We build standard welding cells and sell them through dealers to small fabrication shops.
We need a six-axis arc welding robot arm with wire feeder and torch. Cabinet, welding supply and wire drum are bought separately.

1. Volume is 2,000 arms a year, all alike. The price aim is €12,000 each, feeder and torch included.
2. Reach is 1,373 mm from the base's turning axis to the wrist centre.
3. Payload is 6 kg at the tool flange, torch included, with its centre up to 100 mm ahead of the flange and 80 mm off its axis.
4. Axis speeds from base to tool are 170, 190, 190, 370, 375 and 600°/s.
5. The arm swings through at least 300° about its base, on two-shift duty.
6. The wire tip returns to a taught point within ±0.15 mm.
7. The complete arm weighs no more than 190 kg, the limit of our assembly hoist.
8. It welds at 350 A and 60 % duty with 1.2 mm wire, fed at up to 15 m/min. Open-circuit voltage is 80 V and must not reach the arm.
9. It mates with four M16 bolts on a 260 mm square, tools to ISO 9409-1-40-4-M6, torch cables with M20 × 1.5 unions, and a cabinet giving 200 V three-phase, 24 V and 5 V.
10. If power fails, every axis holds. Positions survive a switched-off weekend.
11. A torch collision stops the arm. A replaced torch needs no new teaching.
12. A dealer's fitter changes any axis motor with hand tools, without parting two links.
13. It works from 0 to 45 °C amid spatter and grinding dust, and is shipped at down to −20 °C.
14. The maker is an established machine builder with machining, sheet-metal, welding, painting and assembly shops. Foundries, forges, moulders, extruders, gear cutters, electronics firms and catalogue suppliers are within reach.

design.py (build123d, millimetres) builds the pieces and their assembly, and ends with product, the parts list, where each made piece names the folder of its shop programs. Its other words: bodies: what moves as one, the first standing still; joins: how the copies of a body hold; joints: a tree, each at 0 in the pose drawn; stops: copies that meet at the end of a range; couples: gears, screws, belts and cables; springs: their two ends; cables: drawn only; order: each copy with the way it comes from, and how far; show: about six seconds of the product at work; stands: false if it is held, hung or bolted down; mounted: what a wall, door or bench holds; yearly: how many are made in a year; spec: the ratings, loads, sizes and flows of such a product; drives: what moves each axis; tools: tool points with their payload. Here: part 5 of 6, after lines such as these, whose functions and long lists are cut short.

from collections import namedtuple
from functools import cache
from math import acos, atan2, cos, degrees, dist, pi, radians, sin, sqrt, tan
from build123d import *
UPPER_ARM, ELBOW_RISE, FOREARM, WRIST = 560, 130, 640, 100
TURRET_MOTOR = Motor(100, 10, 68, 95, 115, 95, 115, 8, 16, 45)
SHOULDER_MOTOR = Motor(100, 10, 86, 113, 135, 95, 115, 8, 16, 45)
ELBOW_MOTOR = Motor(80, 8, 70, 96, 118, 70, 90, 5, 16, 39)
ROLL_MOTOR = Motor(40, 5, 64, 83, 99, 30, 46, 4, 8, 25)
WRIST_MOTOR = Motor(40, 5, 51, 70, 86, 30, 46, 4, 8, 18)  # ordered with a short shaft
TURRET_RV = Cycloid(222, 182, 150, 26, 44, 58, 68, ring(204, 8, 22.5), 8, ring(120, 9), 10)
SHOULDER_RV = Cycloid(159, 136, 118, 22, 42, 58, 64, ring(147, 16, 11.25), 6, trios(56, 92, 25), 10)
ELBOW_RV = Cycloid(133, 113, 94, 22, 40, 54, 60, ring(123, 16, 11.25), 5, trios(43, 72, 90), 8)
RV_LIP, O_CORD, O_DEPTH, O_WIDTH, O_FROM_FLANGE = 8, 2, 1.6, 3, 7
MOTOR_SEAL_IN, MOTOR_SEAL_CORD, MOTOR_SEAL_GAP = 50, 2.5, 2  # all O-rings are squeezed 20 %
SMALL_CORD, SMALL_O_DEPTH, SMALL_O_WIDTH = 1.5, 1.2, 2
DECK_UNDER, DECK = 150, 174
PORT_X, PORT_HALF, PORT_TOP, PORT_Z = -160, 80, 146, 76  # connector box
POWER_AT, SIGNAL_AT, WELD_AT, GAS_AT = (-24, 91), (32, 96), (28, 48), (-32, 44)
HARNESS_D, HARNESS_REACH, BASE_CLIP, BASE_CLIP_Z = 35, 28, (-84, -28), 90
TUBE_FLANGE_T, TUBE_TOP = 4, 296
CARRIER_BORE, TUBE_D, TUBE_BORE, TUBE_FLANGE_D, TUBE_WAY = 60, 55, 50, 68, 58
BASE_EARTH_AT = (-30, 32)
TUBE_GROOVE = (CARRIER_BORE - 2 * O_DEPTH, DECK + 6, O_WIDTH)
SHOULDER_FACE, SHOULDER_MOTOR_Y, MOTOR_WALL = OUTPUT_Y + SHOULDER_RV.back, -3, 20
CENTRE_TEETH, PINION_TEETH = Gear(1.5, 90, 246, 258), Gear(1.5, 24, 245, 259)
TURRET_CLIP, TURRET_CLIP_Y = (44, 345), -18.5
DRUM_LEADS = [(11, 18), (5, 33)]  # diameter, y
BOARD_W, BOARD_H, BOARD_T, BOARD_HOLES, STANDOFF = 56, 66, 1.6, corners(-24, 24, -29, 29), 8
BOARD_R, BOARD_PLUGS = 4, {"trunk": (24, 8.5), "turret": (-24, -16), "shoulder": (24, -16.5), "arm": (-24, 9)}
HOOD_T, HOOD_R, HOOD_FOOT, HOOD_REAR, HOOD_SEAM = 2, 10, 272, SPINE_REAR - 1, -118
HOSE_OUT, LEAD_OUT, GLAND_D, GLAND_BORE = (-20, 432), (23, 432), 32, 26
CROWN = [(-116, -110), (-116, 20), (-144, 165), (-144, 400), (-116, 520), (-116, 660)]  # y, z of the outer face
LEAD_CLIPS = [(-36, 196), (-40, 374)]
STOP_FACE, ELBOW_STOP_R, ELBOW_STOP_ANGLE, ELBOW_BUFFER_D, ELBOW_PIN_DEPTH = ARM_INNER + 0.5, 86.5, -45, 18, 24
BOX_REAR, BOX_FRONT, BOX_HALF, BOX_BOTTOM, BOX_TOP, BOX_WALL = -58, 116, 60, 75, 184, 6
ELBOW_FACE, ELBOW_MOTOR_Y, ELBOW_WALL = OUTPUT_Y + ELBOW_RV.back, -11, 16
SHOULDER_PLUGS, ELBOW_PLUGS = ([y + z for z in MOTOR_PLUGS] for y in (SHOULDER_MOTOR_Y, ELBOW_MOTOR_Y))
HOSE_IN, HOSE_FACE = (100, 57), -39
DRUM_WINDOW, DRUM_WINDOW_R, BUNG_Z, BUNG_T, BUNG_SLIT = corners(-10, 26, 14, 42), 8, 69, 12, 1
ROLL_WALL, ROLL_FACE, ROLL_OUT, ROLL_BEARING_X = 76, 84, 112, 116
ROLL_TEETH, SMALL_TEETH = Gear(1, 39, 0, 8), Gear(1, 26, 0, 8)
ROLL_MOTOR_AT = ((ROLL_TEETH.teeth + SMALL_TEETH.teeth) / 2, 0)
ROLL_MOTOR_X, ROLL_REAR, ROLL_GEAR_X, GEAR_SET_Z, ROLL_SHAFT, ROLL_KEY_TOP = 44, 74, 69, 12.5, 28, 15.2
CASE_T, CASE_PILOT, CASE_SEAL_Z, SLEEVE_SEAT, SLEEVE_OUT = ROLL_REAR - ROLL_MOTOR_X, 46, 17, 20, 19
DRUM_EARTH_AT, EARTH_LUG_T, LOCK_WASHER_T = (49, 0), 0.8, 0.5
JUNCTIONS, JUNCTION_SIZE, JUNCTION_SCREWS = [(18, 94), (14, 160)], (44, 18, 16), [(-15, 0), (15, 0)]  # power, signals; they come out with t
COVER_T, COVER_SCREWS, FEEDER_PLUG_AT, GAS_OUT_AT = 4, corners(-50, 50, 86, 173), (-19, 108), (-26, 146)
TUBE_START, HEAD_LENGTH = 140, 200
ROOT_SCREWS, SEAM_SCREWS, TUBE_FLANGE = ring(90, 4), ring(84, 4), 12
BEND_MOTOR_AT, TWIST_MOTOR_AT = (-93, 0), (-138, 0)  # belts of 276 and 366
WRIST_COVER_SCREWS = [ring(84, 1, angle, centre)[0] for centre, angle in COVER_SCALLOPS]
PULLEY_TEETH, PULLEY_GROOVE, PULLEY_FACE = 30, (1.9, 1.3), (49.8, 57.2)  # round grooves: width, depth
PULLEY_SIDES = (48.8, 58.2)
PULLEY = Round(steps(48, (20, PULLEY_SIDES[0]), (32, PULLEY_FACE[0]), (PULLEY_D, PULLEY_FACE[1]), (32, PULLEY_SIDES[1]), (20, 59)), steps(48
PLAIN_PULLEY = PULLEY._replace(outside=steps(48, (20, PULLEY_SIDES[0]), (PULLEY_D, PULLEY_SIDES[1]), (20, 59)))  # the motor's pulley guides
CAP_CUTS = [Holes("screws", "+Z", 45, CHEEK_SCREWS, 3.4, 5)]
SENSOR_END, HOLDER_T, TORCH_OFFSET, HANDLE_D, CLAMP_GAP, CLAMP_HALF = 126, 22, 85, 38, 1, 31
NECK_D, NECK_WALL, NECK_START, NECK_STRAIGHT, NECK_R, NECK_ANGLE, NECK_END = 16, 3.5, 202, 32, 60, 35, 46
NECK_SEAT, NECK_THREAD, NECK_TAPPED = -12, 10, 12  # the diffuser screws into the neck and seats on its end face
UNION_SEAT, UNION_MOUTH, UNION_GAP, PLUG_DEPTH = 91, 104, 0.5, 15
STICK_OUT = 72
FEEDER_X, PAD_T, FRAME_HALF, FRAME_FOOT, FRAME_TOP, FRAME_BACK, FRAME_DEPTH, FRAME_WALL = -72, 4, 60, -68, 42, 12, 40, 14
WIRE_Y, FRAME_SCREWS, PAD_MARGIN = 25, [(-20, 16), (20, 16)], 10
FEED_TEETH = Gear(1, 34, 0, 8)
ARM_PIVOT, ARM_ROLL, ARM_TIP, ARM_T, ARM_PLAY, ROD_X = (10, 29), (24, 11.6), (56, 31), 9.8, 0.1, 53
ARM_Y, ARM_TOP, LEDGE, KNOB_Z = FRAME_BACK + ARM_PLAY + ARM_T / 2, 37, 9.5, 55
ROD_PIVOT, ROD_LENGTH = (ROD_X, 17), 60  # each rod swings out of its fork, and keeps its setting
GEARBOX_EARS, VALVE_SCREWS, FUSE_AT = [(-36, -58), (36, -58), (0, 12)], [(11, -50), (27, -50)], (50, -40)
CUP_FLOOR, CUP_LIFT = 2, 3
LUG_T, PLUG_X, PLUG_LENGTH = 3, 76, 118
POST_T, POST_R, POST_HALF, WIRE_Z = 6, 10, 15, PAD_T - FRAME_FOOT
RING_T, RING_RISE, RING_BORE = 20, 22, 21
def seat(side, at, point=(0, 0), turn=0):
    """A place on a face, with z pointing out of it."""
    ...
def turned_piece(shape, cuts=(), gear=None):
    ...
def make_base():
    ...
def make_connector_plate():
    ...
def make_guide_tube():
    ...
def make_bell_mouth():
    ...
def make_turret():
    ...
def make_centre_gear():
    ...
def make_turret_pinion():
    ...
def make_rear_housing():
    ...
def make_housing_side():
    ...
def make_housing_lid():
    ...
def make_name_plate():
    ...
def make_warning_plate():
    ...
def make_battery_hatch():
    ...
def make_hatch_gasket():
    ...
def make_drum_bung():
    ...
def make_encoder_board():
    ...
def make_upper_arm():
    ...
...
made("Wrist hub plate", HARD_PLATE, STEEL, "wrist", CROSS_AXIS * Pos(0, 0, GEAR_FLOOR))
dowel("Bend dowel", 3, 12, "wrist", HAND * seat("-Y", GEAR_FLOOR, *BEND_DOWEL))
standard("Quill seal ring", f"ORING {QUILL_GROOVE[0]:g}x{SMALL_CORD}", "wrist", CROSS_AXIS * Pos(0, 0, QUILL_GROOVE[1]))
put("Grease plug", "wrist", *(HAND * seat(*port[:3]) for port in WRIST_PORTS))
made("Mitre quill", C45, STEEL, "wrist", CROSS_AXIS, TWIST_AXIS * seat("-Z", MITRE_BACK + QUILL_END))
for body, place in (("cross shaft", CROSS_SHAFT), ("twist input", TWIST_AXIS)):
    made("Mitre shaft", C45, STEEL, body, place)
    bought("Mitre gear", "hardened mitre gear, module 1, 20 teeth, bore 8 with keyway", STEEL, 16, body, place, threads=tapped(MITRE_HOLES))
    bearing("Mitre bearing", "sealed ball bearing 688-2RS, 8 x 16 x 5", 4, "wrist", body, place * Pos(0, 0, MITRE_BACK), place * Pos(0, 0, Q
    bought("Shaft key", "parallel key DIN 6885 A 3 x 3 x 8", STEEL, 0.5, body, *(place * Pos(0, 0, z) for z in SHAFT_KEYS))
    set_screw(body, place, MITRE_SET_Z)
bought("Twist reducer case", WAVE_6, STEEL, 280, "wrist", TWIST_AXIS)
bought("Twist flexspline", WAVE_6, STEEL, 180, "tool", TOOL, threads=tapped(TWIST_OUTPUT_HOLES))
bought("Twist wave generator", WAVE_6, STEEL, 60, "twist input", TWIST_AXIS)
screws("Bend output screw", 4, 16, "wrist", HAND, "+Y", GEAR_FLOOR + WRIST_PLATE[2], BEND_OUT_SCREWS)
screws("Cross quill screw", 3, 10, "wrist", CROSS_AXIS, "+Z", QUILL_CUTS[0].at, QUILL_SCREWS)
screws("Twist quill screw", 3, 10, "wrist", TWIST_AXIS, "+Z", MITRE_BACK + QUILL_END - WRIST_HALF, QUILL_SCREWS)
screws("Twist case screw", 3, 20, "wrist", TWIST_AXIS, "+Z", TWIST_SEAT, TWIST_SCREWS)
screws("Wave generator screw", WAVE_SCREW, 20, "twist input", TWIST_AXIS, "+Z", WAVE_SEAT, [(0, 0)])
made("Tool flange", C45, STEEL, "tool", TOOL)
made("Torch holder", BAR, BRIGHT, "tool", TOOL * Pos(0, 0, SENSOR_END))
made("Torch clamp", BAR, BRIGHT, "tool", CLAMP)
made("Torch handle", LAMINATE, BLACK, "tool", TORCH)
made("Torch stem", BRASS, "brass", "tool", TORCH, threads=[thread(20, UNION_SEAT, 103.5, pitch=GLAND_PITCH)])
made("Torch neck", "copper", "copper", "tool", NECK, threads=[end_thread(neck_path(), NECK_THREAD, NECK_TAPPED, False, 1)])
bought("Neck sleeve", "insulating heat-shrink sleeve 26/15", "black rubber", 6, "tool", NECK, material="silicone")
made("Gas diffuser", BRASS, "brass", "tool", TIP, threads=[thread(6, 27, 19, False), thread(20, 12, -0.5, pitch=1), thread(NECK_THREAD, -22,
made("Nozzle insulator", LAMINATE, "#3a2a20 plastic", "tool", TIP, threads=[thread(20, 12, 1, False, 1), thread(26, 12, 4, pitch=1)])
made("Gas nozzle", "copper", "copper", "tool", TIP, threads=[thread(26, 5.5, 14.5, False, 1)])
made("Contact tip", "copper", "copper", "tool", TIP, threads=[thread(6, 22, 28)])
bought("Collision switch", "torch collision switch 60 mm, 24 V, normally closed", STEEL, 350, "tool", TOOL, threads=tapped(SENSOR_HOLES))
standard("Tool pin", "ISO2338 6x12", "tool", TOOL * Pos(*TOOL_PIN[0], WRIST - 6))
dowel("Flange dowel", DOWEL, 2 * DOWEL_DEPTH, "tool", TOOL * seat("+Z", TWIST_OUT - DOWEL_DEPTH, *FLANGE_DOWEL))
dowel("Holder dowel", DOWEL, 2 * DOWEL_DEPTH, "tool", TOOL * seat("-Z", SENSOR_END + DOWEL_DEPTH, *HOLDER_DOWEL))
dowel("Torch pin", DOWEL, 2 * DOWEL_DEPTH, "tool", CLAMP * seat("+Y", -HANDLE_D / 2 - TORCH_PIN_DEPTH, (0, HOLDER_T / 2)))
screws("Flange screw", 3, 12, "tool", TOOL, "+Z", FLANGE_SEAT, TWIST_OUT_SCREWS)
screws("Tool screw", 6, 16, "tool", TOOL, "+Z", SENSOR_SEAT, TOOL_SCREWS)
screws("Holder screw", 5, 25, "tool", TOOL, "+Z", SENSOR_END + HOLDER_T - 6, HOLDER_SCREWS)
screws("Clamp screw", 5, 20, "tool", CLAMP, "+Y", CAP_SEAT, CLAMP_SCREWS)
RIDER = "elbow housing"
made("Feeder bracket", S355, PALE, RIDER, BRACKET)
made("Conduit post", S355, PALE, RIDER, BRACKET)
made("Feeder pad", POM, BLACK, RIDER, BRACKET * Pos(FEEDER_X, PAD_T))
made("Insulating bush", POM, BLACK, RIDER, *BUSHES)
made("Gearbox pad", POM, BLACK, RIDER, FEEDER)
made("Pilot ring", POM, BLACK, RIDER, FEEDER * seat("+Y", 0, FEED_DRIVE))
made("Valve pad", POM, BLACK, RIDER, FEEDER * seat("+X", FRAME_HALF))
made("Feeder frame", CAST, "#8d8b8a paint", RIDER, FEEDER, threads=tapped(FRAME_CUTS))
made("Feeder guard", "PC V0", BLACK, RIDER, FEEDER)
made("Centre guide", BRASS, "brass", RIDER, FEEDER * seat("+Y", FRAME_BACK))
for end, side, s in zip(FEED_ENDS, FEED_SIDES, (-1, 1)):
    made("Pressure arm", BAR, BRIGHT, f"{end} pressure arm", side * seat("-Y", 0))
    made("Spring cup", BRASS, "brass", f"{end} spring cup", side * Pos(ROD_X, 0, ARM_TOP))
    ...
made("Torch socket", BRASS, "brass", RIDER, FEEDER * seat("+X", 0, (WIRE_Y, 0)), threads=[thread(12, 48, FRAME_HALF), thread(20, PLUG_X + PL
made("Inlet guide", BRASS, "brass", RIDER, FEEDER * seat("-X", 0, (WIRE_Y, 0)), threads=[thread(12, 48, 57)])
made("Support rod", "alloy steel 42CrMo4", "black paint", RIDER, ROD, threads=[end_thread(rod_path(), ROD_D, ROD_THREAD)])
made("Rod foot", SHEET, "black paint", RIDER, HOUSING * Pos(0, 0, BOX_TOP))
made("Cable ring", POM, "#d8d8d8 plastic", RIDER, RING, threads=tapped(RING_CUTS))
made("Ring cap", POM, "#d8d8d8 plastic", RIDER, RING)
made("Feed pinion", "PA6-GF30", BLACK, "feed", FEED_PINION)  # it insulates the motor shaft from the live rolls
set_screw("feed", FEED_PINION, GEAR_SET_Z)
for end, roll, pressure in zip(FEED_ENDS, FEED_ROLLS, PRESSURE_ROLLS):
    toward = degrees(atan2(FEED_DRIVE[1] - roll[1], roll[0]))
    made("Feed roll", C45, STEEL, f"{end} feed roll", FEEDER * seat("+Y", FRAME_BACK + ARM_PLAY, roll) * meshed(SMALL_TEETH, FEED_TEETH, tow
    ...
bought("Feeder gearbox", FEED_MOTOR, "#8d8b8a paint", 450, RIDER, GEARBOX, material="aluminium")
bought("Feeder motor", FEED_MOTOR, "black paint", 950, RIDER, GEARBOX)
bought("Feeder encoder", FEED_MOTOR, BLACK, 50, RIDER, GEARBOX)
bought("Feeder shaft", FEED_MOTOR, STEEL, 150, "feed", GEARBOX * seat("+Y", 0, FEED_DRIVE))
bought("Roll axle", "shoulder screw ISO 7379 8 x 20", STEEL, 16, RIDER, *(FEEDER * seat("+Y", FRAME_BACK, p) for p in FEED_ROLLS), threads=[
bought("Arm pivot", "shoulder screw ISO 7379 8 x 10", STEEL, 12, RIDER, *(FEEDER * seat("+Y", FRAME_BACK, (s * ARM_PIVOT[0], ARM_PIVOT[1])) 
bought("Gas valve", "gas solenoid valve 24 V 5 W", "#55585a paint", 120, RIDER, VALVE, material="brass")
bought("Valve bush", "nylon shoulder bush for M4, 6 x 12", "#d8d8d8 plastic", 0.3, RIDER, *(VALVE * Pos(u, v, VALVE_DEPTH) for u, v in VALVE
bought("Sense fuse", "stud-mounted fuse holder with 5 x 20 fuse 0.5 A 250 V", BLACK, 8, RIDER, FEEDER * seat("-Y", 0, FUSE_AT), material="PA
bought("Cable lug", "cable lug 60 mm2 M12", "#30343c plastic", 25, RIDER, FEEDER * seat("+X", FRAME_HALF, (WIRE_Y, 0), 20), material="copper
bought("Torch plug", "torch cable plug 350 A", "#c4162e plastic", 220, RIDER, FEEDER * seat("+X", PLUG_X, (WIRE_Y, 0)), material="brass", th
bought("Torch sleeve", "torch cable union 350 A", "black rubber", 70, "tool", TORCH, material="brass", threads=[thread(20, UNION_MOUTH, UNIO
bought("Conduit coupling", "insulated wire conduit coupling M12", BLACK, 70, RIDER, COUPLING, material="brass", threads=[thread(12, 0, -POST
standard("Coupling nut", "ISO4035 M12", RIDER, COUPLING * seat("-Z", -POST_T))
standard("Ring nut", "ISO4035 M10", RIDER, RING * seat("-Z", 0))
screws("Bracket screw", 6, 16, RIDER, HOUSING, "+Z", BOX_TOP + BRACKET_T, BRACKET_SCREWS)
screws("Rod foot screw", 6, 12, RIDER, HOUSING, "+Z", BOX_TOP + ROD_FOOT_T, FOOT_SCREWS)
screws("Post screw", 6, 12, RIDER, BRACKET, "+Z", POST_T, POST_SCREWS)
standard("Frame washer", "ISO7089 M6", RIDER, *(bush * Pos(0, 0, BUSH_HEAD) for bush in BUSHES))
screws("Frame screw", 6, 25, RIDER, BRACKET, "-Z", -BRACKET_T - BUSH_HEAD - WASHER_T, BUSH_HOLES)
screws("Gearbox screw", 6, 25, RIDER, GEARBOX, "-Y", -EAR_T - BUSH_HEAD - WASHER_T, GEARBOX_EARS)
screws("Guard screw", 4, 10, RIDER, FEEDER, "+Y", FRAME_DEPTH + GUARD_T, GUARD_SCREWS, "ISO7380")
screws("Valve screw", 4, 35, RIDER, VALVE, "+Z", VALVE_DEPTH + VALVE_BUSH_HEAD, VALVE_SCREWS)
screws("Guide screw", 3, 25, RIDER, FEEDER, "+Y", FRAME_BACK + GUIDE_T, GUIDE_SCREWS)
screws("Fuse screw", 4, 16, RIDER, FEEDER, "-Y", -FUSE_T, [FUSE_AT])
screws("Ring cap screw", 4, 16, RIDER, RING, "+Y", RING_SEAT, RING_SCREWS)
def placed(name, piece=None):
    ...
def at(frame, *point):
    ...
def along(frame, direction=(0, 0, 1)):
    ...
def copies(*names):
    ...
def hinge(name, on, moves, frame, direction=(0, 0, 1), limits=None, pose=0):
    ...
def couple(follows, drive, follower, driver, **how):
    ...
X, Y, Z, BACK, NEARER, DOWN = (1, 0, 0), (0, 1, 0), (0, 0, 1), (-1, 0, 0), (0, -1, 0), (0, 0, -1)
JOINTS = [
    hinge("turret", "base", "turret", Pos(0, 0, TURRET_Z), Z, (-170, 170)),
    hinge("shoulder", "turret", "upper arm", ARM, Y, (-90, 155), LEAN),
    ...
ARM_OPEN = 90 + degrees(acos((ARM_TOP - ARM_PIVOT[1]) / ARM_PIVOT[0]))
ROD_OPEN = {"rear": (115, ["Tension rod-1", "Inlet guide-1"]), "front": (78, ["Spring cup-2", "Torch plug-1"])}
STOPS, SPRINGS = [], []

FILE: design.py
for k, (end, side) in enumerate(zip(FEED_ENDS, FEED_SIDES), 1):
    rod, cup, arm, roll = (f"{end} {part}" for part in ("tension rod", "spring cup", "pressure arm", "pressure roll"))
    pressed, (swing, rest) = [f"Spring cup-{k}", f"Pressure arm-{k}"], ROD_OPEN[end]
    JOINTS += [
        {**hinge(rod, RIDER, rod, side * seat("+Y", 0, ROD_PIVOT), Z, (0, swing)), "after": {cup: CUP_LIFT}, "holds_by": pressed},
        {**hinge(cup, rod, cup, side * Pos(ROD_X, 0, ARM_TOP), Z, (0, CUP_LIFT)), "type": "slide"},
        {**hinge(arm, RIDER, arm, side * seat("-Y", 0, ARM_PIVOT), Z, (0, ARM_OPEN)), "after": {cup: CUP_LIFT, rod: swing}, "holds_by": pressed},
        hinge(roll, arm, roll, PLACES["Pressure roll outer ring"][k - 1][1]),
    ]
    STOPS += [
        {"joint": rod, "at": swing, "between": rest},
        {"joint": cup, "at": 0, "between": pressed},
        {"joint": cup, "at": CUP_LIFT, "between": [f"Spring cup-{k}", f"Tension knob-{k}"]},
        {"joint": arm, "at": ARM_OPEN, "between": copies("Pressure arm")},
    ]
    SPRINGS += [{"copy": f"Tension spring-{k}", "from": [cup, at(side, ROD_X, 0, ARM_TOP + CUP_FLOOR)], "to": [rod, at(side, ROD_X, 0, KNOB_Z)]}]
COUPLES = [
    couple("centre gear", "turret", "Turret reducer input", "Turret reducer carrier", ratio=-32.54, unit=True),
    couple("turret rotor", "centre gear", "Turret pinion", "Centre gear", ratio=CENTRE_TEETH.teeth / PINION_TEETH.teeth),
    couple("shoulder rotor", "shoulder", "Shoulder reducer input", "Shoulder reducer carrier", ratio=-126, unit=True),
    couple("elbow rotor", "elbow", "Elbow reducer input", "Elbow reducer carrier", ratio=126, unit=True),
    couple("roll input", "roll", "Roll wave generator", "Roll flexspline", ratio=-50, unit=True),
    couple("roll rotor", "roll input", "Small pinion", "Roll wheel", ratio=-ROLL_TEETH.teeth / SMALL_TEETH.teeth),
    couple("bend input", "bend", "Bend wave generator", "Bend flexspline", ratio=80, unit=True),
    couple("bend rotor", "bend input", "Pulley-1", "Plain pulley-1", belt="Bend belt-1"),
    couple("twist input", "twist", "Twist wave generator", "Twist flexspline", ratio=-50, unit=True),
    couple("cross shaft", "twist input", "Mitre gear-1", "Mitre gear-2", ratio=-1),
    couple("twist rotor", "cross shaft", "Pulley-2", "Plain pulley-2", belt="Twist belt-1"),
    *(couple(f"{end} feed roll", "feed", f"Feed roll-{k}", "Feed pinion", ratio=-SMALL_TEETH.teeth / FEED_TEETH.teeth) for k, end in enumerate(FEED_ENDS, 1)),
    # the wire, which runs between them, turns the pressure rolls
    *(couple(f"{end} pressure roll", f"{end} feed roll", f"Pressure roll outer ring-{k}", f"Feed roll-{k}", friction=True) for k, end in enumerate(FEED_ENDS, 1)),
]
JOINS = [[*copies(a, b), how] for a, b, how in [
    ("Guide tube", "Base", "press"), *((mouth, "Guide tube", "snap") for mouth in copies("Bell mouth")), ("Tube seal", "Turret", "press"),
    ("Turret stop pin", "Base", "press"), ("Turret buffer", "Turret stop pin", "press"), ("Elbow stop pin", "Upper arm", "press"), ("Elbow buffer", "Elbow stop pin", "press"),
    ("Housing side", "Rear housing", "weld"), ("Housing lid", "Rear housing", "weld"), ("Housing lid", "Housing side", "weld"),
    *((standoff, "Battery hatch", "press") for standoff in copies("Board standoff")),  # self-clinching
    ("Cable sleeve", "Roll gear case", "press"), ("Roll shaft seal", "Roll gear case", "press"), ("Roll wheel", "Roll wave generator", "press"),
    ("Cable bung", "Elbow housing", "press"), ("Drum bung", "Turret", "press"),
    ("Centre bearing inner ring", "Centre gear", "press"), ("Nose bearing inner ring", "Roll hub", "press"), ("Cheek bearing inner ring", "Mitre quill-1", "press"),
    *((f"Mitre bearing inner ring-{k + 1}", f"Mitre shaft-{k // 2 + 1}", "press") for k in range(4)),
    ("Hub dowel-1", "Shoulder reducer carrier", "press"), ("Hub dowel-2", "Elbow reducer carrier", "press"),
    ("Forearm dowel-1", "Roll hub", "press"), ("Forearm dowel-2", "Forearm head", "press"), ("Bend dowel", "Wrist body", "press"),
    ("Flange dowel", "Tool flange", "press"), ("Holder dowel", "Torch holder", "press"), ("Torch pin", "Torch holder", "press"),
    ("Tool pin", "Tool flange", "press"), ("Torch stem", "Torch handle", "press"), ("Torch handle", "Torch clamp", "clamp"),
    ("Torch neck", "Torch stem", "solder"),  # silver-brazed with a flame
    ("Neck sleeve", "Torch neck", "press"),  # shrunk on
    *((f"Roll bush-{k}", f"Feed roll-{k}", "press") for k in (1, 2)), ("Support rod", "Rod foot", "weld"),
]]


def cable(d, *runs, finish="black rubber"):
    """A cable through runs of (body, frame, points); a fourth entry of a point is the way it heads there."""
    stops = [(body, Vector(at(frame, *p[:3])), along(frame, p[3]) if len(p) > 3 else None) for body, frame, *points in runs for p in points]
    through = []
    for k, (body, point, heading) in enumerate(stops):
        legs = [(b[1] - a[1]).normalized() for a, b in zip(stops[max(k - 1, 0):k + 1], stops[max(k - 1, 0) + 1:k + 2])]
        through.append([body, list(point), heading or list(sum(legs, Vector()).normalized())])
    return {"d": d, "finish": finish, "through": through}


# The harness lies in one slack turn in the base, so that 0.7 m of it, between two clips, shares the turret's 170 degrees
HARNESS_Z = BASE_CLIP_Z - HARNESS_D / 2 - 1
HARNESS_LOOP = [(0, 0, DECK_UNDER - 4), (-14, 29, 81), (15, 60, 44), (63, 51, 25), (88, 4, 22), (67, -50, 33), (13, -60, 53), (-45, -11, 69), (BASE_CLIP[0], 0, HARNESS_Z)]


def up_the_tube(port, x, y):
    """From a socket of the connector plate, through the base's clip, the slack turn and the guide tube to the turret's clip."""
    line, aside, loop = [*map(Vector, HARNESS_LOOP)], Vector(x, y), []
    for before, point, after in zip(line, line[1:], line[2:] + [line[-2] + Vector(BACK)]):
        heading = (before - after).normalized()
        aside = (aside - heading * aside.dot(heading)).normalized() * aside.length
        loop.insert(0, (*(point + aside), tuple(heading)))
    high = (TURRET_CLIP[0] - HARNESS_REACH + x, y, TURRET_CLIP[1], Z)
    return ("base", FLOOR, (PORT_X + 4, *port, X), *loop, (x, y, DECK_UNDER - 4, Z), (x + 4, y, TUBE_TOP, Z)), ("turret", FLOOR, high)


def junction(k, u, v, heading=X):
    return (BOX_REAR + JUNCTION_SIZE[2], JUNCTIONS[k][0] + u, JUNCTIONS[k][1] + v, heading)


def wrist_lead(k, y, z, *head):
    """From a junction through the hollow roll shaft and along the forearm; its plug passes the sleeve."""
    sleeve = [(x, y, ELBOW_RISE + z, X) for x in (ROLL_MOTOR_X - 10, ROLL_OUT)]
    return cable((6, 4.5)[k], (RIDER, HOUSING, junction(k, y - 12, z), *sleeve), ("forearm", HEAD, (-HEAD_LENGTH - 30, y, z, X), *head))


POWER, SIGNALS = 0, 1
ELBOW_MOUTH = (HOOD_REAR - HOOD_T - 5 - ELBOW_R, HOSE_OUT[1] - ELBOW_R - ELBOW_DROP)
CLIPPED = [(u - LEAD_REACH, CROWN[2][0] - LEAD_D / 2 - 1, v, Z) for u, v in LEAD_CLIPS]
PLUGGED = lambda name: at(BOARD, *BOARD_PLUGS[name], BOARD_T + 2)
GLAND = lambda u, v: (HOSE_IN[0] + u, HOSE_FACE + 8, HOSE_IN[1] + v, Y)
HOSE_START = lambda u, v: (HOOD_REAR + 7, HOSE_OUT[0] + u, HOSE_OUT[1] + v, BACK)

# Rails, all from the cabinet, which is left out with its breaker and the fuse of each rail. All leads are robot cable for 360 degrees of twist a metre.
#   200 V three-phase from six servo amplifiers, by the power socket: turret 5 A (15 peak) and shoulder 8 A (24 peak) on 11 mm leads
#     (2.5 mm2); elbow 4 A (12 peak, 1.25 mm2) and roll, bend and twist 1.3 A (4 peak, 0.5 mm2) in the arm's 13 mm trunk, to the power junction.
#   24 V 3 A from the brake relays: one pair in each motor lead. The stop buttons, the gate and the collision switch open
#     the cabinet's two contactors, which cut the amplifiers and let all six brakes close.
#   24 V 5 A from the feeder amplifier and 24 V 0.2 A for the gas valve: arm trunk, power junction, feeder plug, feeder lead.
#   Arc voltage, to 80 V on open circuit: from the feeder frame through a 0.5 A fuse, then with the feeder's 24 V to the power socket.
#   5 V 1 A and six serial pairs, by the signal socket to the encoder board, and from there to two encoders and the signal junction; its two
#     3.6 V cells keep the turn counts. Feeder encoder and collision switch pass the board by in a 5 mm lead.
#   Welding current, 350 A at 36 V and 60 % duty: welding socket, 60 mm2 lead, cable lug, torch socket, torch cable, neck, contact tip;
#     it returns by the table's work lead. The feeder's frame and rolls are live with it, and insulated from all else.
#   Protective earth: power socket to the lugs on the base and elbow castings, and one core in each motor lead.
CABLES = [
    cable(11, *up_the_tube((-34, 96), -7.5, -8.5), ("turret", FLOOR, (22, -24, 386), (10, -36, 422), (-24, -37, 418), (-33, -31, 380), (-27, -11, 322, (0, 1, -1.5)))),  # turret motor
    cable(11, *up_the_tube((-14, 86), 9, 7), ("turret", FLOOR, (40, 14, 384), (76, DRUM_LEADS[0][1], 407), (92, 19, 417), (103, SHOULDER_PLUGS[0], 439))),  # shoulder motor
    cable(13, *up_the_tube((-28, 80), 4.5, -9), ("turret", FLOOR, (8, -14, 400), (-40, -22, 428), HOSE_START(-3, -3))),  # arm power trunk
    cable(8, *up_the_tube(SIGNAL_AT, 12.5, -2), ("turret", FLOOR, (42, -4, 376), (72, 6, 368), (88, 34, 338), (*PLUGGED("trunk"), Y))),  # encoder trunk
    cable(3.5, ("base", FLOOR, (PORT_X + 4, -12, 102, X), (-100, 24, 108), (-40, 76, 122), (-6, 66, 132), (BASE_EARTH_AT[0] + 11, BASE_EARTH_AT[1] + 11, DECK_UNDER - 3)), finish="green plastic"),  # earth
    cable(3.5, (RIDER, HOUSING, junction(POWER, 10, 4), (-14, 30, 96), (0, sum(ELBOW_PLUGS) / 2, 81, DOWN), (0, sum(ELBOW_PLUGS) / 2, BUNG_Z, DOWN), (14, 30, 56), (38, 14, 42), (DRUM_EARTH_AT[0], ELBOW_MOTOR_Y + 3, 15, DOWN)), finish="green plastic"),  # earth of the arm
    cable(5, ("turret", FLOOR, (*PLUGGED("turret"), NEARER), (40, 38, 316), (14, 32, 336), (-10, 30, 346), (-27, 11, 346, NEARER))),  # turret encoder
    cable(5, ("turret", FLOOR, (*PLUGGED("shoulder"), NEARER), (80, 38, 326), (60, 33, 384), (76, DRUM_LEADS[1][1], 407), (95, 35, 418), (102, SHOULDER_PLUGS[1], 439))),  # shoulder encoder
    cable(7, ("turret", FLOOR, (*PLUGGED("arm"), NEARER), (48, 34, 336), (54, 2, 366), (30, -10, 412), (-40, -13, 431), HOSE_START(7, -0.5))),  # arm signal trunk
    cable(5, *up_the_tube((26, 92), 2, 0), ("turret", FLOOR, (10, -4, 406), (-46, -24, 440), HOSE_START(-5, 6))),  # collision switch and feeder encoder
    cable(8, *up_the_tube(GAS_AT, 1, 13), ("turret", FLOOR, (10, 8, 408), (-50, -15, 438), HOSE_START(3, 6)), finish="blue plastic"),  # gas
    cable(28.5, ("turret", FLOOR, (ELBOW_MOUTH[0], HOSE_OUT[0], ELBOW_MOUTH[1], DOWN), (-150, -72, 288), (-40, -131, 256), (70, -138, 266), (142, -135, 340)),
          ("upper arm", ARM, (-4, -133, -10), (-16, -130, 80), (-26, -112, 165), (-34, -98, 290, Z), (-44, -102, 385), (-30, -128, 448), (22, -150, 480)),
          (RIDER, HOUSING, (98, -126, 18), (HOSE_IN[0], HOSE_FACE - 18, HOSE_IN[1], Y))),  # arm hose round trunks and gas line; it slides in the arm, fed by its lower loop

    cable(LEAD_D, *up_the_tube(WELD_AT, -8, 5), ("turret", FLOOR, (-4, 16, 402), (-54, *LEAD_OUT, BACK), (ELBOW_MOUTH[0] + ELBOW_R, *LEAD_OUT, BACK)),
          ("turret", FLOOR, (ELBOW_MOUTH[0], LEAD_OUT[0], ELBOW_MOUTH[1], DOWN), (-188, -20, 290), (-138, -106, 254), (-30, -157, 250), (70, -162, 272), (140, -158, 350)),
          ("upper arm", ARM, (-14, -156, 20), *CLIPPED, (-92, -160, 490)),
          (RIDER, FEEDER, (40, -124, -130), (FRAME_HALF + 9.5, -20, -16.5, (0, cos(radians(20)), sin(radians(20)))))),  # welding lead
    cable(13, (RIDER, HOUSING, GLAND(3, -3), (90, 6, 58), (56, 16, 78), (16, 6, 93), junction(POWER, -15, -2, BACK))),  # arm power trunk, in the elbow housing
    cable(7, (RIDER, HOUSING, GLAND(0.5, 7), (88, -8, 65), (54, -8, 80), (22, -16, 114), (4, -14, 152), junction(SIGNALS, -17, 3, BACK))),  # arm signal trunk
    cable(8, (RIDER, HOUSING, junction(POWER, 0, 4), (-18, ELBOW_PLUGS[0], 98), (0, ELBOW_PLUGS[0], 76, DOWN), (0, ELBOW_PLUGS[0], 55, DOWN))),  # elbow motor
    cable(4.5, (RIDER, HOUSING, junction(SIGNALS, -4, -4), (-14, 8, 140), (-4, 10, 108), (0, 30, 97), (0, ELBOW_PLUGS[1], 81, DOWN), (0, ELBOW_PLUGS[1], 55, DOWN))),  # elbow encoder
    cable(6, (RIDER, HOUSING, junction(POWER, 18, -4), (-24, ROLL_MOTOR_AT[0] + 5, 108.5, Z))),  # roll motor
    cable(4.5, (RIDER, HOUSING, junction(SIGNALS, 0, 2), (-22, 8, 142), (-22, 2, 106), (-26, 15, 94), (-28, ROLL_MOTOR_AT[0] - 5, 108.5, Z))),  # roll encoder
    wrist_lead(POWER, 2.5, 2.5, (-166, 7, 21), (-135, 12, 33, X), (-104, 18, 36, X), (-88, 20, 21.5, DOWN)),  # bend motor
    wrist_lead(SIGNALS, 3, -3, (-168, 2, 18), (-140, 6, 30), (-112, 22, 34, X), (-98, 24, 21.5, DOWN)),  # bend encoder
    wrist_lead(POWER, -2.5, -2.5, (-172, -4, 16), (-149, -12, 30, X), (-133, -18, 21.5, (1, 0, -1.5))),  # twist motor
    wrist_lead(SIGNALS, -3, 3, (-174, -9, 13), (-155, -19, 27, X), (-143, -23, 21.5, (1, 0, -1.5))),  # twist encoder
    cable(7, (RIDER, HOUSING, junction(POWER, -6, 5), (-18, 6, 102), (-2, -18, 106), (-26, -36, 110), (BOX_REAR + 4, FEEDER_PLUG_AT[0], FEEDER_PLUG_AT[1] + 3, BACK))),  # feeder power and arc voltage
    cable(5, (RIDER, HOUSING, GLAND(-6, -5), (82, -16, 54), (54, -22, 74), (10, -20, 92), (BOX_REAR + 4, FEEDER_PLUG_AT[0], FEEDER_PLUG_AT[1] - 4, BACK))),  # collision switch and feeder encoder
    cable(8, (RIDER, HOUSING, GLAND(-6, 3), (76, -10, 64), (48, -22, 86), (18, -42, 124), (-24, -30, 146), (BOX_REAR + 4, *GAS_OUT_AT, BACK)), finish="blue plastic"),  # gas
    cable(14, (RIDER, HOUSING, (BOX_REAR - COVER_T - 110, *FEEDER_PLUG_AT, BACK), (-236, -24, 84), (-256, -34, 36), (-216, -49, 34)), (RIDER, GEARBOX, (-66, -49, -84), (-16, -49, -53, (1, 0, 1)))),  # feeder lead, tied to the near web
    cable(5, (RIDER, GEARBOX, (-22, -51, -46, BACK), (-80, -44, -62), (-112, -34, -62), (-130, -30, -42, Z))),  # feeder motor
    cable(3, (RIDER, GEARBOX, (22, -51, -46, X), (68, -30, -40), (76, 12, -32, Y)), finish="red plastic"),  # gas valve
    cable(3, (RIDER, GEARBOX, (24, -51, -24, X), (46, -36, -4), (50, -14, 8), (FUSE_AT[0], PAD_T - FUSE_T / 2, -8, DOWN)), finish="red plastic"),  # arc voltage
    cable(8, (RIDER, HOUSING, (BOX_REAR - COVER_T - 22, *GAS_OUT_AT, BACK), (-112, 16, 128), (-84, 68, 150)), (RIDER, FEEDER, (76, 66, -62), (76, 33, -49, NEARER))),  # gas to the valve
    cable(6, (RIDER, FEEDER, (FRAME_HALF + PAD_T + VALVE_DEPTH, 19, -46, X), (170, -4, -62), (222, -6, -10), (186, 10, 46), (140, 22, 42), (124, WIRE_Y, 18, DOWN))),  # gas to the torch plug
    cable(4, (RIDER, GEARBOX, (20, -51, -50, X)), (RIDER, FEEDER, (100, -36, -62), (160, -26, -84), (168, -22, -30), (150, WIRE_Y - 18, 0, Y))),  # collision switch, into the torch cable
    cable(4, ("tool", TOOL, (13, TORCH_OFFSET, 90, X), (42, 56, 98), (48, 14, 104), (30, 0, 105, BACK))),  # collision switch
    cable(19, (RIDER, FEEDER, (PLUG_X + PLUG_LENGTH, WIRE_Y, 0, X)), (RIDER, RING, (0, RING_RISE, 0, Z), (0, RING_RISE, RING_T, Z)),
          ("forearm", HEAD, (-160, 50, 232), (-84, 100, 40)), ("tool", TORCH, (0, 0, 54, Z))),  # torch cable
    cable(9, ("base", FLOOR, (-290, 200, 5, Z), (-276, 196, 700, Z)), (RIDER, COUPLING, (20, -190, -96), (0, 0, -POST_T - 12, Z))),  # wire conduit from the drum
    cable(7, (RIDER, COUPLING, (0, 0, 80, Z)), (RIDER, FEEDER, (-70, WIRE_Y, 0, X))),  # inlet liner
    cable(4, ("tool", TORCH, (0, 0, 54, Z), (0, 0, NECK_START + NECK_STRAIGHT, Z)), ("tool", TIP, (0, 0, NECK_SEAT - NECK_END, Z), (0, 0, 22, Z)), finish=STEEL),  # wire liner, up to the tip
    cable(1.2, (RIDER, FEEDER, (-70, WIRE_Y, 0, X), (PLUG_X + PLUG_DEPTH, WIRE_Y, 0, X)), finish="copper"),  # wire between the rolls
    cable(1.2, ("tool", TIP, (0, 0, 22, Z), (0, 0, STICK_OUT, Z)), finish="copper"),  # wire at the tip
]


def first(*names):
    return {"put": copies(*names)}


def step(frame, direction, travel, *names):
    return {"put": copies(*names), "from": along(frame, direction), "travel": travel}


def driven(*names, travel=None):
    """Each copy comes in along its own axis; those that point the same way, in one step."""
    ways = {}
    for copy in copies(*names):
        name, _, number = copy.rpartition("-")
        heading = tuple(along(PLACES[name][int(number) - 1][1]))
        ways.setdefault((heading, travel or (SCREWS | DOWELS)[name][-1] + 2), []).append(copy)
    return [{"put": batch, "from": list(heading), "travel": far} for (heading, far), batch in ways.items()]


def fluted(name, points, travel):
    """Screws that are laid into the forearm's flutes from the side."""
    move = lambda *by: list(Vector(at(TUBE, *by)) - TUBE.position)
    return [{"put": [copy], "path": [move(0, 0, travel), move(u, v, 0)]} for copy, (u, v) in zip(copies(name), points)]


def group(name, *steps):
    return {"group": name, "steps": list(steps)}


def motor_parts(axis):
    return [f"{axis} {part}" for part in ("motor", "rotor", "brake", "encoder")]


def geared_motor(axis, k):
    """The input gear of a main reducer is fixed to its motor, and goes in with it."""
    return group(f"{axis} drive", first(*motor_parts(axis)), step(SHAFT[axis], Z, 40, f"{axis} reducer input"), *driven(f"Input gear screw-{k}"))


def wave_parts(axis):
    return [f"{axis} {part}" for part in ("reducer case", "flexspline", "wave generator")]


def rings(name, k=1):
    return [f"{name} outer ring-{k}", f"{name} inner ring-{k}"]


def sealed_reducer(axis, *more):
    return [first(f"{axis} reducer case", f"{axis} reducer carrier", *more), step(REDUCER_AT[axis], Z, 30, f"{axis} seal ring")]


def earthing(k):
    return [step for name in ("lock washer", "lug", "screw") for step in driven(f"Earth {name}-{k}", travel=10)]


def wrist_drive(axis, k):
    return group(f"{axis} drive", first(*motor_parts(axis)), step(SHAFT[axis], Z, 22, f"Wrist motor plate-{k}"), *driven(f"{axis} motor screw", travel=90),
                 step(SHAFT[axis], Z, 20, f"Pulley-{k}"), *driven(f"Set screw-{k + 1}", travel=30))


def mitre_quill(k, frame, *seal):
    return group(f"quill {k}", first(f"Mitre quill-{k}"), *seal, step(frame, DOWN, 10, *rings("Mitre bearing", 2 * k - 1)), step(frame, Z, 40, f"Mitre shaft-{k}"),
                 step(frame, Z, 25, *rings("Mitre bearing", 2 * k)), step(frame, X, 25, f"Shaft key-{2 * k - 1}", f"Shaft key-{2 * k}"),
                 step(frame, DOWN, 16, f"Mitre gear-{k}"), *driven(f"Set screw-{k + 5}", travel=22))


def wrist_cover(axis, side, k):
    count = len(WRIST_COVER_SCREWS)
    spacers = copies("Cover spacer")[count * (k - 1):count * k]
    return [step(side, Z, 15, f"Cover gasket-{k}"), step(side, Z, 15, *spacers), step(side, Z, 15, f"Wrist cover-{k}"), *driven(f"{axis} cover screw", travel=24)]


def round_a_corner(copy, *moves):
    return {"put": [copy], "path": [list(Vector(along(frame, direction)) * travel) for frame, direction, travel in moves]}


ORDER = [
    first("Base"), group("guide tube", first("Guide tube"), step(FLOOR, Z, 125, "Tube seal ring"), *driven("Bell mouth", travel=20)), step(FLOOR, Z, 60, "@guide tube"),
    group("reducer 1", *sealed_reducer("Turret", "Turret reducer input"), step(FLOOR, Z, 10, "Centre gear"), *driven("Centre gear screw"), step(FLOOR, Z, 12, *rings("Centre bearing"))),
    group("turret", first("Turret"), step(FLOOR, DOWN, 70, "Tube seal"), step(FLOOR, DOWN, 60, "@reducer 1"), *driven("Turret case screw")),
    step(FLOOR, Z, 135, "@turret"), *driven("Turret carrier screw"), *earthing(1),
    step(FLOOR, DOWN, 100, "Harness clip-1"), step(FLOOR, BACK, 80, "Harness clip-2"), *driven("Harness clip screw", travel=120), *driven("Grease plug-4", travel=90),
    step(FLOOR, Z, 20, "Motor seal ring-1"), step(FLOOR, Y, 85, "Motor seal ring-2"), round_a_corner("Drum bung-1", (DRUM_BUNG, Z, 30), (FLOOR, Y, 80)),
    *driven("Turret stop pin"), *driven("Turret buffer", travel=25),
    group("motor 1", first(*motor_parts("Turret")), step(FLOOR, DOWN, 40, "Turret pinion"), step(FLOOR, DOWN, 5, "Pinion washer"), *driven("Pinion screw")),
    step(FLOOR, Z, 230, "@motor 1"), *driven("Turret motor screw", travel=130),
    group("reducer 2", *sealed_reducer("Shoulder"), *driven("Hub dowel-1")), step(FLOOR, NEARER, 60, "@reducer 2"), *driven("Shoulder case screw"),
    geared_motor("Shoulder", 1), step(FLOOR, Y, 150, "@Shoulder drive"), *driven("Shoulder motor screw", travel=150),
    group("upper arm", first("Upper arm"), *driven("Elbow stop pin", travel=45), *driven("Shoulder buffer", "Elbow buffer", travel=20), *driven("Shoulder buffer screw"),
          step(FLOOR, Y, 10, "Arm cover"), *driven("Arm cover screw")),
    step(FLOOR, NEARER, 60, "@upper arm"), step(FLOOR, NEARER, 40, "Shoulder hub plate"), *driven("Shoulder hub screw", travel=45),
    group("reducer 3", *sealed_reducer("Elbow"), *driven("Hub dowel-2")), geared_motor("Elbow", 2),
    group("reducer 4", first(*wave_parts("Roll")), step(ROLL_AXIS, DOWN, 22, "Roll wheel"), step(ROLL_AXIS, DOWN, 25, "Gear case seal ring")),
    group("motor 4", first(*motor_parts("Roll")), step(ROLL_AXIS, Z, 30, "Roll motor seal ring"), step(ROLL_AXIS, Z, 20, "Small pinion"), *driven("Set screw-1", travel=35)),
    group("gear case", first("Roll gear case"), step(ROLL_AXIS, Z, 25, "Roll shaft seal"), step(ROLL_AXIS, DOWN, 80, "Cable sleeve"), *driven("Grease plug-7", "Grease plug-8", travel=12),
          step(ROLL_AXIS, DOWN, 30, "@motor 4"), *driven("Roll motor screw", travel=110)),
    group("roll hub", first("Roll hub"), step(ROLL_AXIS, DOWN, 20, *rings("Nose bearing")), *driven("Forearm dowel-1")),
    group("elbow", first("Elbow housing"), round_a_corner("Cable bung-1", (HOUSING, Z, 40), (HOUSING, BACK, 100)), *earthing(2), *driven("Blanking screw"),
          step(HOUSING, Y, 10, "Warning plate-2"), *driven("Warning plate screw"),
          step(FLOOR, Y, 90, "Motor seal ring-3"), step(FLOOR, NEARER, 50, "@reducer 3"), *driven("Elbow case screw"),
          step(FLOOR, Y, 140, "@Elbow drive"), *driven("Elbow motor screw", travel=130),
          step(ROLL_AXIS, Z, 80, "@reducer 4"), *driven("Roll case screw", travel=55),
          step(ROLL_AXIS, DOWN, 180, "@gear case"), *driven("Gear case screw", travel=145),
          step(ROLL_AXIS, Z, 25, "@roll hub"), *driven("Roll hub screw", travel=36)),
    step(FLOOR, Y, 60, "@elbow"), step(FLOOR, NEARER, 40, "Elbow hub plate"), *driven("Elbow hub screw", travel=45),
    mitre_quill(1, CROSS_SHAFT, step(CROSS_AXIS, DOWN, 8, "Quill seal ring")), mitre_quill(2, TWIST_AXIS), wrist_drive("Bend", 1), wrist_drive("Twist", 2),
    group("reducer 5", first(*wave_parts("Bend"), *rings("Bend pilot bearing"), *rings("Bend input bearing")), step(NEAR, Z, 20, "Plain pulley-1"), *driven("Set screw-4", travel=20)),
    group("wrist body", first("Wrist body"), *driven("Bend dowel"), *driven("Grease plug-9", "Grease plug-10", travel=15)),
    group("forearm", first("Forearm head"), *driven("Forearm dowel-2"), step(HEAD, X, 90, "@wrist body"), step(NEAR, Z, 30, "@reducer 5"), *driven("Bend cheek screw"),
          step(FAR, Z, 75, "Wrist hub plate"), *driven("Bend output screw", travel=85),
          step(TWIST_AXIS, Z, 75, "@quill 2"), *driven("Twist quill screw", travel=40), step(FAR, Z, 50, "@quill 1"), *driven("Cross quill screw", travel=30),
          step(FAR, Z, 30, *rings("Cheek bearing")), step(FAR, Z, 30, "Bearing cap"), step(FAR, Z, 20, "Plain pulley-2"), *driven("Set screw-5", travel=20), *driven("Twist cheek screw"),
          step(TWIST_AXIS, Z, 25, *wave_parts("Twist")), *driven("Twist case screw"), *driven("Wave generator screw", travel=40),
          step(TOOL, Z, 5, "Tool flange"), *driven("Flange dowel", travel=20), *driven("Flange screw", travel=24), step(TOOL, Z, 10, "Tool pin"),
          step(NEAR, Z, 100, "@Bend drive"), *driven("Bend plate screw", travel=20), {"put": ["Bend belt-1"], "in_place": "wound"},  # endless belts, slipped over their pulleys
          step(FAR, Z, 100, "@Twist drive"), *driven("Twist plate screw", travel=20), {"put": ["Twist belt-1"], "in_place": "wound"},
          step(TUBE, DOWN, 10, "Forearm tube"), *fluted("Seam screw", SEAM_SCREWS, -21)),
    step(TUBE, Z, 10, "@forearm"), *fluted("Root screw", ROOT_SCREWS, 27), *driven(*(f"Grease plug-{k}" for k in (1, 2, 3, 5, 6)), travel=45),
    *wrist_cover("Bend", NEAR, 1), *wrist_cover("Twist", FAR, 2),
    group("connector plate", first("Connector plate"), *driven("Power socket", "Signal socket", "Welding socket", "Gas coupling-1", travel=12), *driven("Power socket screw", travel=32)),
    step(FLOOR, BACK, 20, "@connector plate"), *driven("Connector plate screw"),
    group("hatch", first("Battery hatch"), step(FLOOR, Y, 12, "Board standoff"), step(FLOOR, NEARER, 10, "Hatch gasket"), step(FLOOR, NEARER, 10, "Encoder board"), *driven("Board screw")),
    step(FLOOR, Y, 30, "@hatch"), *driven("Hatch screw"),
    group("rear housing", first("Rear housing"), step(FLOOR, Y, 10, "Housing side"), step(FLOOR, Z, 10, "Housing lid"), step(FLOOR, NEARER, 5, "Name plate"), step(FLOOR, Y, 5, "Warning plate-1"),
          *driven("Name plate screw"), *driven("Name plate nut", travel=10), *driven("Hose elbow", travel=15), *driven("Elbow lock nut", travel=15)),
    step(FLOOR, BACK, 200, "@rear housing"), *driven("Housing screw"), *driven("Eye bolt", travel=20),
    group("elbow cover", first("Elbow cover"), *driven("Harness junction", travel=10), *driven("Junction screw")),
    step(HOUSING, BACK, 20, "@elbow cover"), *driven("Elbow cover screw"), *driven("Feeder plug", "Gas coupling-2", "Hose gland", travel=12),
    *driven("Lead clip", travel=10), *driven("Clip screw"),

    *(group(f"pressure arm {k}", first(f"Pressure arm-{k}"), step(FEEDER, Y, 5, f"Roll shim-{k}"), step(FEEDER, Y, 10, *rings("Pressure roll", k)), *driven(f"Pressure roll screw-{k}")) for k in (1, 2)),
    *(group(f"feed roll {k}", first(f"Feed roll-{k}"), step(FEEDER, Y, 20, f"Roll bush-{k}")) for k in (1, 2)),
    group("feeder", first("Feeder frame"), step(FEEDER, NEARER, 10, "Pilot ring"), step(FEEDER, NEARER, 10, "Gearbox pad"), step(FEEDER, NEARER, 40, "Feeder gearbox", "Feeder motor", "Feeder encoder", "Feeder shaft"),
          *driven(*copies("Insulating bush")[2:], travel=60), *driven(*copies("Frame washer")[2:], travel=60), *driven("Gearbox screw", travel=80), *driven("Sense fuse", travel=10), *driven("Fuse screw"),
          step(FEEDER, Y, 35, "Feed pinion"), *driven("Set screw-8", travel=20), step(FEEDER, Y, 35, "@feed roll 1"), step(FEEDER, Y, 35, "@feed roll 2"), *driven("Roll axle", travel=40),
          step(FEEDER, Y, 35, "Centre guide"), *driven("Guide screw", travel=40), step(FEEDER, Y, 35, "@pressure arm 1"), step(FEEDER, Y, 35, "@pressure arm 2"), *driven("Arm pivot", travel=40),
          *(step(side, X, 20, rod) for side, rod in zip(FEED_SIDES, copies("Tension rod"))), *driven("Rod pivot", travel=40),
          *driven("Spring cup", travel=45), *driven("Tension spring", travel=45), *driven("Tension knob", travel=25),
          *driven("Inlet guide", travel=25), *driven("Cable lug", travel=10), *driven("Torch socket", travel=28),
          *driven("Valve pad", travel=35), *driven("Gas valve", travel=35), *driven("Valve bush", travel=15), *driven("Valve screw"),
          step(FEEDER, Y, 25, "Feeder guard"), *driven("Guard screw"), step(FEEDER, DOWN, 10, "Feeder pad"), step(FEEDER, DOWN, 10, "Feeder bracket"),
          *driven(*copies("Insulating bush")[:2], travel=10), *driven(*copies("Frame washer")[:2], travel=10), *driven("Frame screw"),
          step(FEEDER, Z, 100, "Conduit post"), *driven("Post screw"), *driven("Conduit coupling", travel=20), *driven("Coupling nut", travel=15)),
    step(HOUSING, Z, 30, "@feeder"), *driven("Bracket screw"), *driven("Torch plug", travel=18),
    group("support", first("Rod foot"), step(HOUSING, Z, 10, "Support rod"), step(RING, Z, 30, "Ring nut"), step(RING, Z, 25, "Cable ring")),
    step(HOUSING, Z, 10, "@support"), *driven("Rod foot screw"),
    group("holder", first("Torch holder"), *driven("Holder dowel"), *driven("Torch pin", travel=30)),
    step(TOOL, Z, 10, "Collision switch"), *driven("Tool screw", travel=36), step(TOOL, Z, 10, "@holder"), *driven("Holder screw", travel=34),
    group("torch", first("Torch stem"), step(TORCH, Z, 15, "Torch neck"), step(TORCH, DOWN, 130, "Torch handle"),
          {"put": ["Neck sleeve-1"], "in_place": "threaded"},  # passed over the neck while wide, then shrunk
          step(TIP, Z, 20, "Gas diffuser"), step(TIP, Z, 50, "Nozzle insulator"), step(TIP, Z, 12, "Contact tip"), step(TIP, Z, 70, "Gas nozzle"), step(TORCH, DOWN, 15, "Torch sleeve")),
    step(TOOL, Y, 30, "@torch"), step(TOOL, Y, 30, "Torch clamp"), *driven("Clamp screw", travel=36), step(RING, Y, 15, "Ring cap"), *driven("Ring cap screw"),
]

if __name__ == "__main__":
    assembly = Compound(children=[
        *placed("Base", make_base()),  # Base
        *placed("Guide tube", make_guide_tube()),  # Guide tube
        *placed("Bell mouth", make_bell_mouth()),  # Bell mouth
        *placed("Connector plate", make_connector_plate()),  # Connector plate
        *placed("Turret", make_turret()),  # Turret
        *placed("Centre gear", make_centre_gear()),  # Centre gear
        *placed("Turret pinion", make_turret_pinion()),  # Turret pinion
        *placed("Rear housing", make_rear_housing()),  # Rear housing
        *placed("Housing side", make_housing_side()),  # Housing side
        *placed("Housing lid", make_housing_lid()),  # Housing lid
        *placed("Name plate", make_name_plate()),  # Name plate
        *placed("Warning plate", make_warning_plate()),  # Warning plate
        *placed("Battery hatch", make_battery_hatch()),  # Battery hatch
        *placed("Hatch gasket", make_hatch_gasket()),  # Hatch gasket
        *placed("Drum bung", make_drum_bung()),  # Drum bung
        *placed("Encoder board", make_encoder_board()),  # Encoder board
        *placed("Upper arm", make_upper_arm()),  # Upper arm
        *placed("Arm cover", make_arm_cover()),  # Arm cover
        *placed("Shoulder hub plate", make_shoulder_hub_plate()),  # Shoulder hub plate
        *placed("Elbow hub plate", make_elbow_hub_plate()),  # Elbow hub plate
        *placed("Elbow housing", make_elbow_housing()),  # Elbow housing
        *placed("Elbow cover", make_elbow_cover()),  # Elbow cover
        *placed("Roll gear case", make_roll_gear_case()),  # Roll gear case
        *placed("Cable sleeve", make_cable_sleeve()),  # Cable sleeve
        *placed("Cable bung", make_cable_bung()),  # Cable bung
        *placed("Roll wheel", make_roll_wheel()),  # Roll wheel
        *placed("Small pinion", make_small_pinion()),  # Small pinion
        *placed("Roll hub", make_roll_hub()),  # Roll hub
        *placed("Forearm tube", make_forearm_tube()),  # Forearm tube
        *placed("Forearm head", make_forearm_head()),  # Forearm head
        *placed("Wrist cover", make_wrist_cover()),  # Wrist cover
        *placed("Cover gasket", make_cover_gasket()),  # Cover gasket
        *placed("Wrist motor plate", make_wrist_motor_plate()),  # Wrist motor plate
        *placed("Bearing cap", make_bearing_cap()),  # Bearing cap
        *placed("Wrist body", make_wrist_body()),  # Wrist body
        *placed("Wrist hub plate", make_wrist_hub_plate()),  # Wrist hub plate
        *placed("Mitre quill", make_mitre_quill()),  # Mitre quill
        *placed("Mitre shaft", make_mitre_shaft()),  # Mitre shaft
        *placed("Tool flange", make_tool_flange()),  # Tool flange
        *placed("Torch holder", make_torch_holder()),  # Torch holder
        *placed("Torch clamp", make_torch_clamp()),  # Torch clamp
        *placed("Torch handle", make_torch_handle()),  # Torch handle
        *placed("Torch stem", make_torch_stem()),  # Torch stem
        *placed("Torch neck", make_torch_neck()),  # Torch neck
        *placed("Gas diffuser", make_gas_diffuser()),  # Gas diffuser
        *placed("Nozzle insulator", make_nozzle_insulator()),  # Nozzle insulator
        *placed("Gas nozzle", make_gas_nozzle()),  # Gas nozzle
        *placed("Contact tip", make_contact_tip()),  # Contact tip
        *placed("Feeder bracket", make_feeder_bracket()),  # Feeder bracket
        *placed("Conduit post", make_conduit_post()),  # Conduit post
        *placed("Feeder pad", make_feeder_pad()),  # Feeder pad
        *placed("Insulating bush", make_insulating_bush()),  # Insulating bush
        *placed("Gearbox pad", make_gearbox_pad()),  # Gearbox pad
        *placed("Pilot ring", make_pilot_ring()),  # Pilot ring
        *placed("Valve pad", make_valve_pad()),  # Valve pad
        *placed("Feeder frame", make_feeder_frame()),  # Feeder frame
        *placed("Feeder guard", make_feeder_guard()),  # Feeder guard
        *placed("Centre guide", make_centre_guide()),  # Centre guide
        *placed("Pressure arm", make_pressure_arm()),  # Pressure arm
        *placed("Spring cup", make_spring_cup()),  # Spring cup
        *placed("Tension spring", make_tension_spring()),  # Tension spring
        *placed("Tension knob", make_tension_knob()),  # Tension knob
        *placed("Torch socket", make_torch_socket()),  # Torch socket
        *placed("Inlet guide", make_inlet_guide()),  # Inlet guide
        *placed("Support rod", make_support_rod()),  # Support rod
        *placed("Rod foot", make_rod_foot()),  # Rod foot
        *placed("Cable ring", make_cable_ring()),  # Cable ring
        *placed("Ring cap", make_ring_cap()),  # Ring cap
        *placed("Feed pinion", make_feed_pinion()),  # Feed pinion
        *placed("Feed roll", make_feed_roll()),  # Feed roll
        *placed("Turret motor", make_motor_stator(TURRET_MOTOR)),  # Turret motor
        *placed("Turret rotor", make_motor_rotor(TURRET_MOTOR)),  # Turret rotor
        *placed("Turret brake", make_motor_brake(TURRET_MOTOR)),  # Turret brake
        *placed("Turret encoder", make_motor_encoder(TURRET_MOTOR)),  # Turret encoder
        *placed("Motor seal ring", make_o_ring(MOTOR_SEAL_IN, MOTOR_SEAL_CORD)),  # Motor seal ring
        *placed("Shoulder motor", make_motor_stator(SHOULDER_MOTOR)),  # Shoulder motor
        *placed("Shoulder rotor", make_motor_rotor(SHOULDER_MOTOR)),  # Shoulder rotor
        *placed("Shoulder brake", make_motor_brake(SHOULDER_MOTOR)),  # Shoulder brake
        *placed("Shoulder encoder", make_motor_encoder(SHOULDER_MOTOR)),  # Shoulder encoder
        *placed("Elbow motor", make_motor_stator(ELBOW_MOTOR)),  # Elbow motor
        *placed("Elbow rotor", make_motor_rotor(ELBOW_MOTOR)),  # Elbow rotor
        *placed("Elbow brake", make_motor_brake(ELBOW_MOTOR)),  # Elbow brake
        *placed("Elbow encoder", make_motor_encoder(ELBOW_MOTOR)),  # Elbow encoder
        *placed("Roll motor", make_motor_stator(ROLL_MOTOR)),  # Roll motor
        *placed("Roll rotor", make_motor_rotor(ROLL_MOTOR)),  # Roll rotor
        *placed("Roll brake", make_motor_brake(ROLL_MOTOR)),  # Roll brake
        *placed("Roll encoder", make_motor_encoder(ROLL_MOTOR)),  # Roll encoder
        *placed("Bend motor", make_motor_stator(WRIST_MOTOR)),  # Bend motor
        *placed("Bend rotor", make_motor_rotor(WRIST_MOTOR)),  # Bend rotor
        *placed("Bend brake", make_motor_brake(WRIST_MOTOR)),  # Bend brake
        *placed("Bend encoder", make_motor_encoder(WRIST_MOTOR)),  # Bend encoder
        *placed("Twist motor", make_motor_stator(WRIST_MOTOR)),  # Twist motor
        *placed("Twist rotor", make_motor_rotor(WRIST_MOTOR)),  # Twist rotor
        *placed("Twist brake", make_motor_brake(WRIST_MOTOR)),  # Twist brake
        *placed("Twist encoder", make_motor_encoder(WRIST_MOTOR)),  # Twist encoder
        *placed("Turret reducer case", make_cycloid_case(TURRET_RV)),  # Turret reducer case
        *placed("Turret reducer carrier", make_cycloid_carrier(TURRET_RV)),  # Turret reducer carrier
        *placed("Turret seal ring", make_o_ring(TURRET_RV.spigot - 2 * O_DEPTH)),  # Turret seal ring
        *placed("Shoulder reducer case", make_cycloid_case(SHOULDER_RV)),  # Shoulder reducer case
        *placed("Shoulder reducer carrier", make_cycloid_carrier(SHOULDER_RV)),  # Shoulder reducer carrier
        *placed("Shoulder seal ring", make_o_ring(SHOULDER_RV.spigot - 2 * O_DEPTH)),  # Shoulder seal ring
        *placed("Elbow reducer case", make_cycloid_case(ELBOW_RV)),  # Elbow reducer case
        *placed("Elbow reducer carrier", make_cycloid_carrier(ELBOW_RV)),  # Elbow reducer carrier
        *placed("Elbow seal ring", make_o_ring(ELBOW_RV.spigot - 2 * O_DEPTH)),  # Elbow seal ring
        *placed("Power socket", make_power_socket()),  # Power socket
        *placed("Harness clip", make_cable_clip(HARNESS_D, HARNESS_REACH, 6)),  # Harness clip
        *placed("Tube seal ring", make_o_ring(TUBE_GROOVE[0])),  # Tube seal ring
        *placed("Signal socket", make_socket(25, 8, 32, 26, 18, contacts=True)),  # Signal socket
        *placed("Welding socket", make_socket(25, 8, 34, 26, 13, contacts=True)),  # Welding socket
        *placed("Gas coupling", make_socket(12, 8, 16, 22, 6)),  # Gas coupling
        *placed("Turret buffer", make_ring(28, 15.5, 19)),  # Turret buffer
        *placed("Earth lock washer", make_ring(8, 4.3, LOCK_WASHER_T)),  # Earth lock washer
        *placed("Earth lug", make_earth_lug()),  # Earth lug
        *placed("Turret reducer input", make_input_sleeve()),  # Turret reducer input
        *placed("Shoulder reducer input", make_input_gear(SHOULDER_MOTOR, SHOULDER_MOTOR_Y)),  # Shoulder reducer input
        *placed("Centre bearing outer ring", make_bearing_ring(65, 85, 10, outer=True)),  # Centre bearing outer ring
        *placed("Centre bearing inner ring", make_bearing_ring(65, 85, 10, outer=False)),  # Centre bearing inner ring
        *placed("Tube seal", make_lip_seal(TUBE_D, 70, 8)),  # Tube seal
        *placed("Pinion washer", make_ring(22, 6.4, END_WASHER_T)),  # Pinion washer
        *placed("Eye bolt", make_eye_bolt()),  # Eye bolt
        *placed("Grease plug", make_grease_plug()),  # Grease plug
        *placed("Hose elbow", make_hose_elbow()),  # Hose elbow
        *placed("Elbow lock nut", make_nut(GLAND_D, 36, 5)),  # Elbow lock nut
        *placed("Board standoff", make_ring(4.2, 3, STANDOFF)),  # Board standoff
        *placed("Name plate nut", make_nut(3, 5.5, 4)),  # Name plate nut
        *placed("Shoulder buffer", make_shoulder_buffer()),  # Shoulder buffer
        *placed("Elbow buffer", make_ring(ELBOW_BUFFER_D, 11.6, 16)),  # Elbow buffer
        *placed("Lead clip", make_cable_clip(LEAD_D, LEAD_REACH, 5)),  # Lead clip
        *placed("Gear case seal ring", make_o_ring(CASE_PILOT, SMALL_CORD)),  # Gear case seal ring
        *placed("Roll motor seal ring", make_o_ring(ROLL_MOTOR.pilot, SMALL_CORD)),  # Roll motor seal ring
        *placed("Roll shaft seal", make_lip_seal(25, 32, 4)),  # Roll shaft seal
        *placed("Harness junction", make_junction()),  # Harness junction
        *placed("Elbow reducer input", make_input_gear(ELBOW_MOTOR, ELBOW_MOTOR_Y)),  # Elbow reducer input
        *placed("Roll reducer case", turned_piece(ROLL_CASE, ROLL_CASE_HOLES)),  # Roll reducer case
        *placed("Roll flexspline", turned_piece(ROLL_OUTPUT, ROLL_OUTPUT_HOLES)),  # Roll flexspline
        *placed("Roll wave generator", make_keyed_shaft(ROLL_WAVE, ROLL_GEAR_X - 10, ROLL_GEAR_X, ROLL_KEY_TOP)),  # Roll wave generator
        *placed("Nose bearing outer ring", make_bearing_ring(75, 95, 10, outer=True)),  # Nose bearing outer ring
        *placed("Nose bearing inner ring", make_bearing_ring(75, 95, 10, outer=False)),  # Nose bearing inner ring
        *placed("Hose gland", make_socket(GLAND_D, 8, 36, 18, GLAND_BORE)),  # Hose gland
        *placed("Feeder plug", make_feeder_plug()),  # Feeder plug
        *placed("Pulley", make_pulley(PULLEY, PULLEY_FACE)),  # Pulley
        *placed("Plain pulley", make_pulley(PLAIN_PULLEY, PULLEY_SIDES)),  # Plain pulley
        *placed("Bend belt", make_belt(BEND_MOTOR_AT)),  # Bend belt
        *placed("Twist belt", make_belt(TWIST_MOTOR_AT)),  # Twist belt
        *placed("Bend reducer case", turned_piece(BEND_CASE, CAP_CUTS)),  # Bend reducer case
        *placed("Bend flexspline", turned_piece(BEND_OUTPUT, BEND_OUTPUT_HOLES)),  # Bend flexspline
        *placed("Bend wave generator", make_keyed_shaft(BEND_WAVE, 48.5, 57.5)),  # Bend wave generator
        *placed("Bend pilot bearing outer ring", make_bearing_ring(6, 13, 5, outer=True)),  # Bend pilot bearing outer ring
        *placed("Bend pilot bearing inner ring", make_bearing_ring(6, 13, 5, outer=False)),  # Bend pilot bearing inner ring
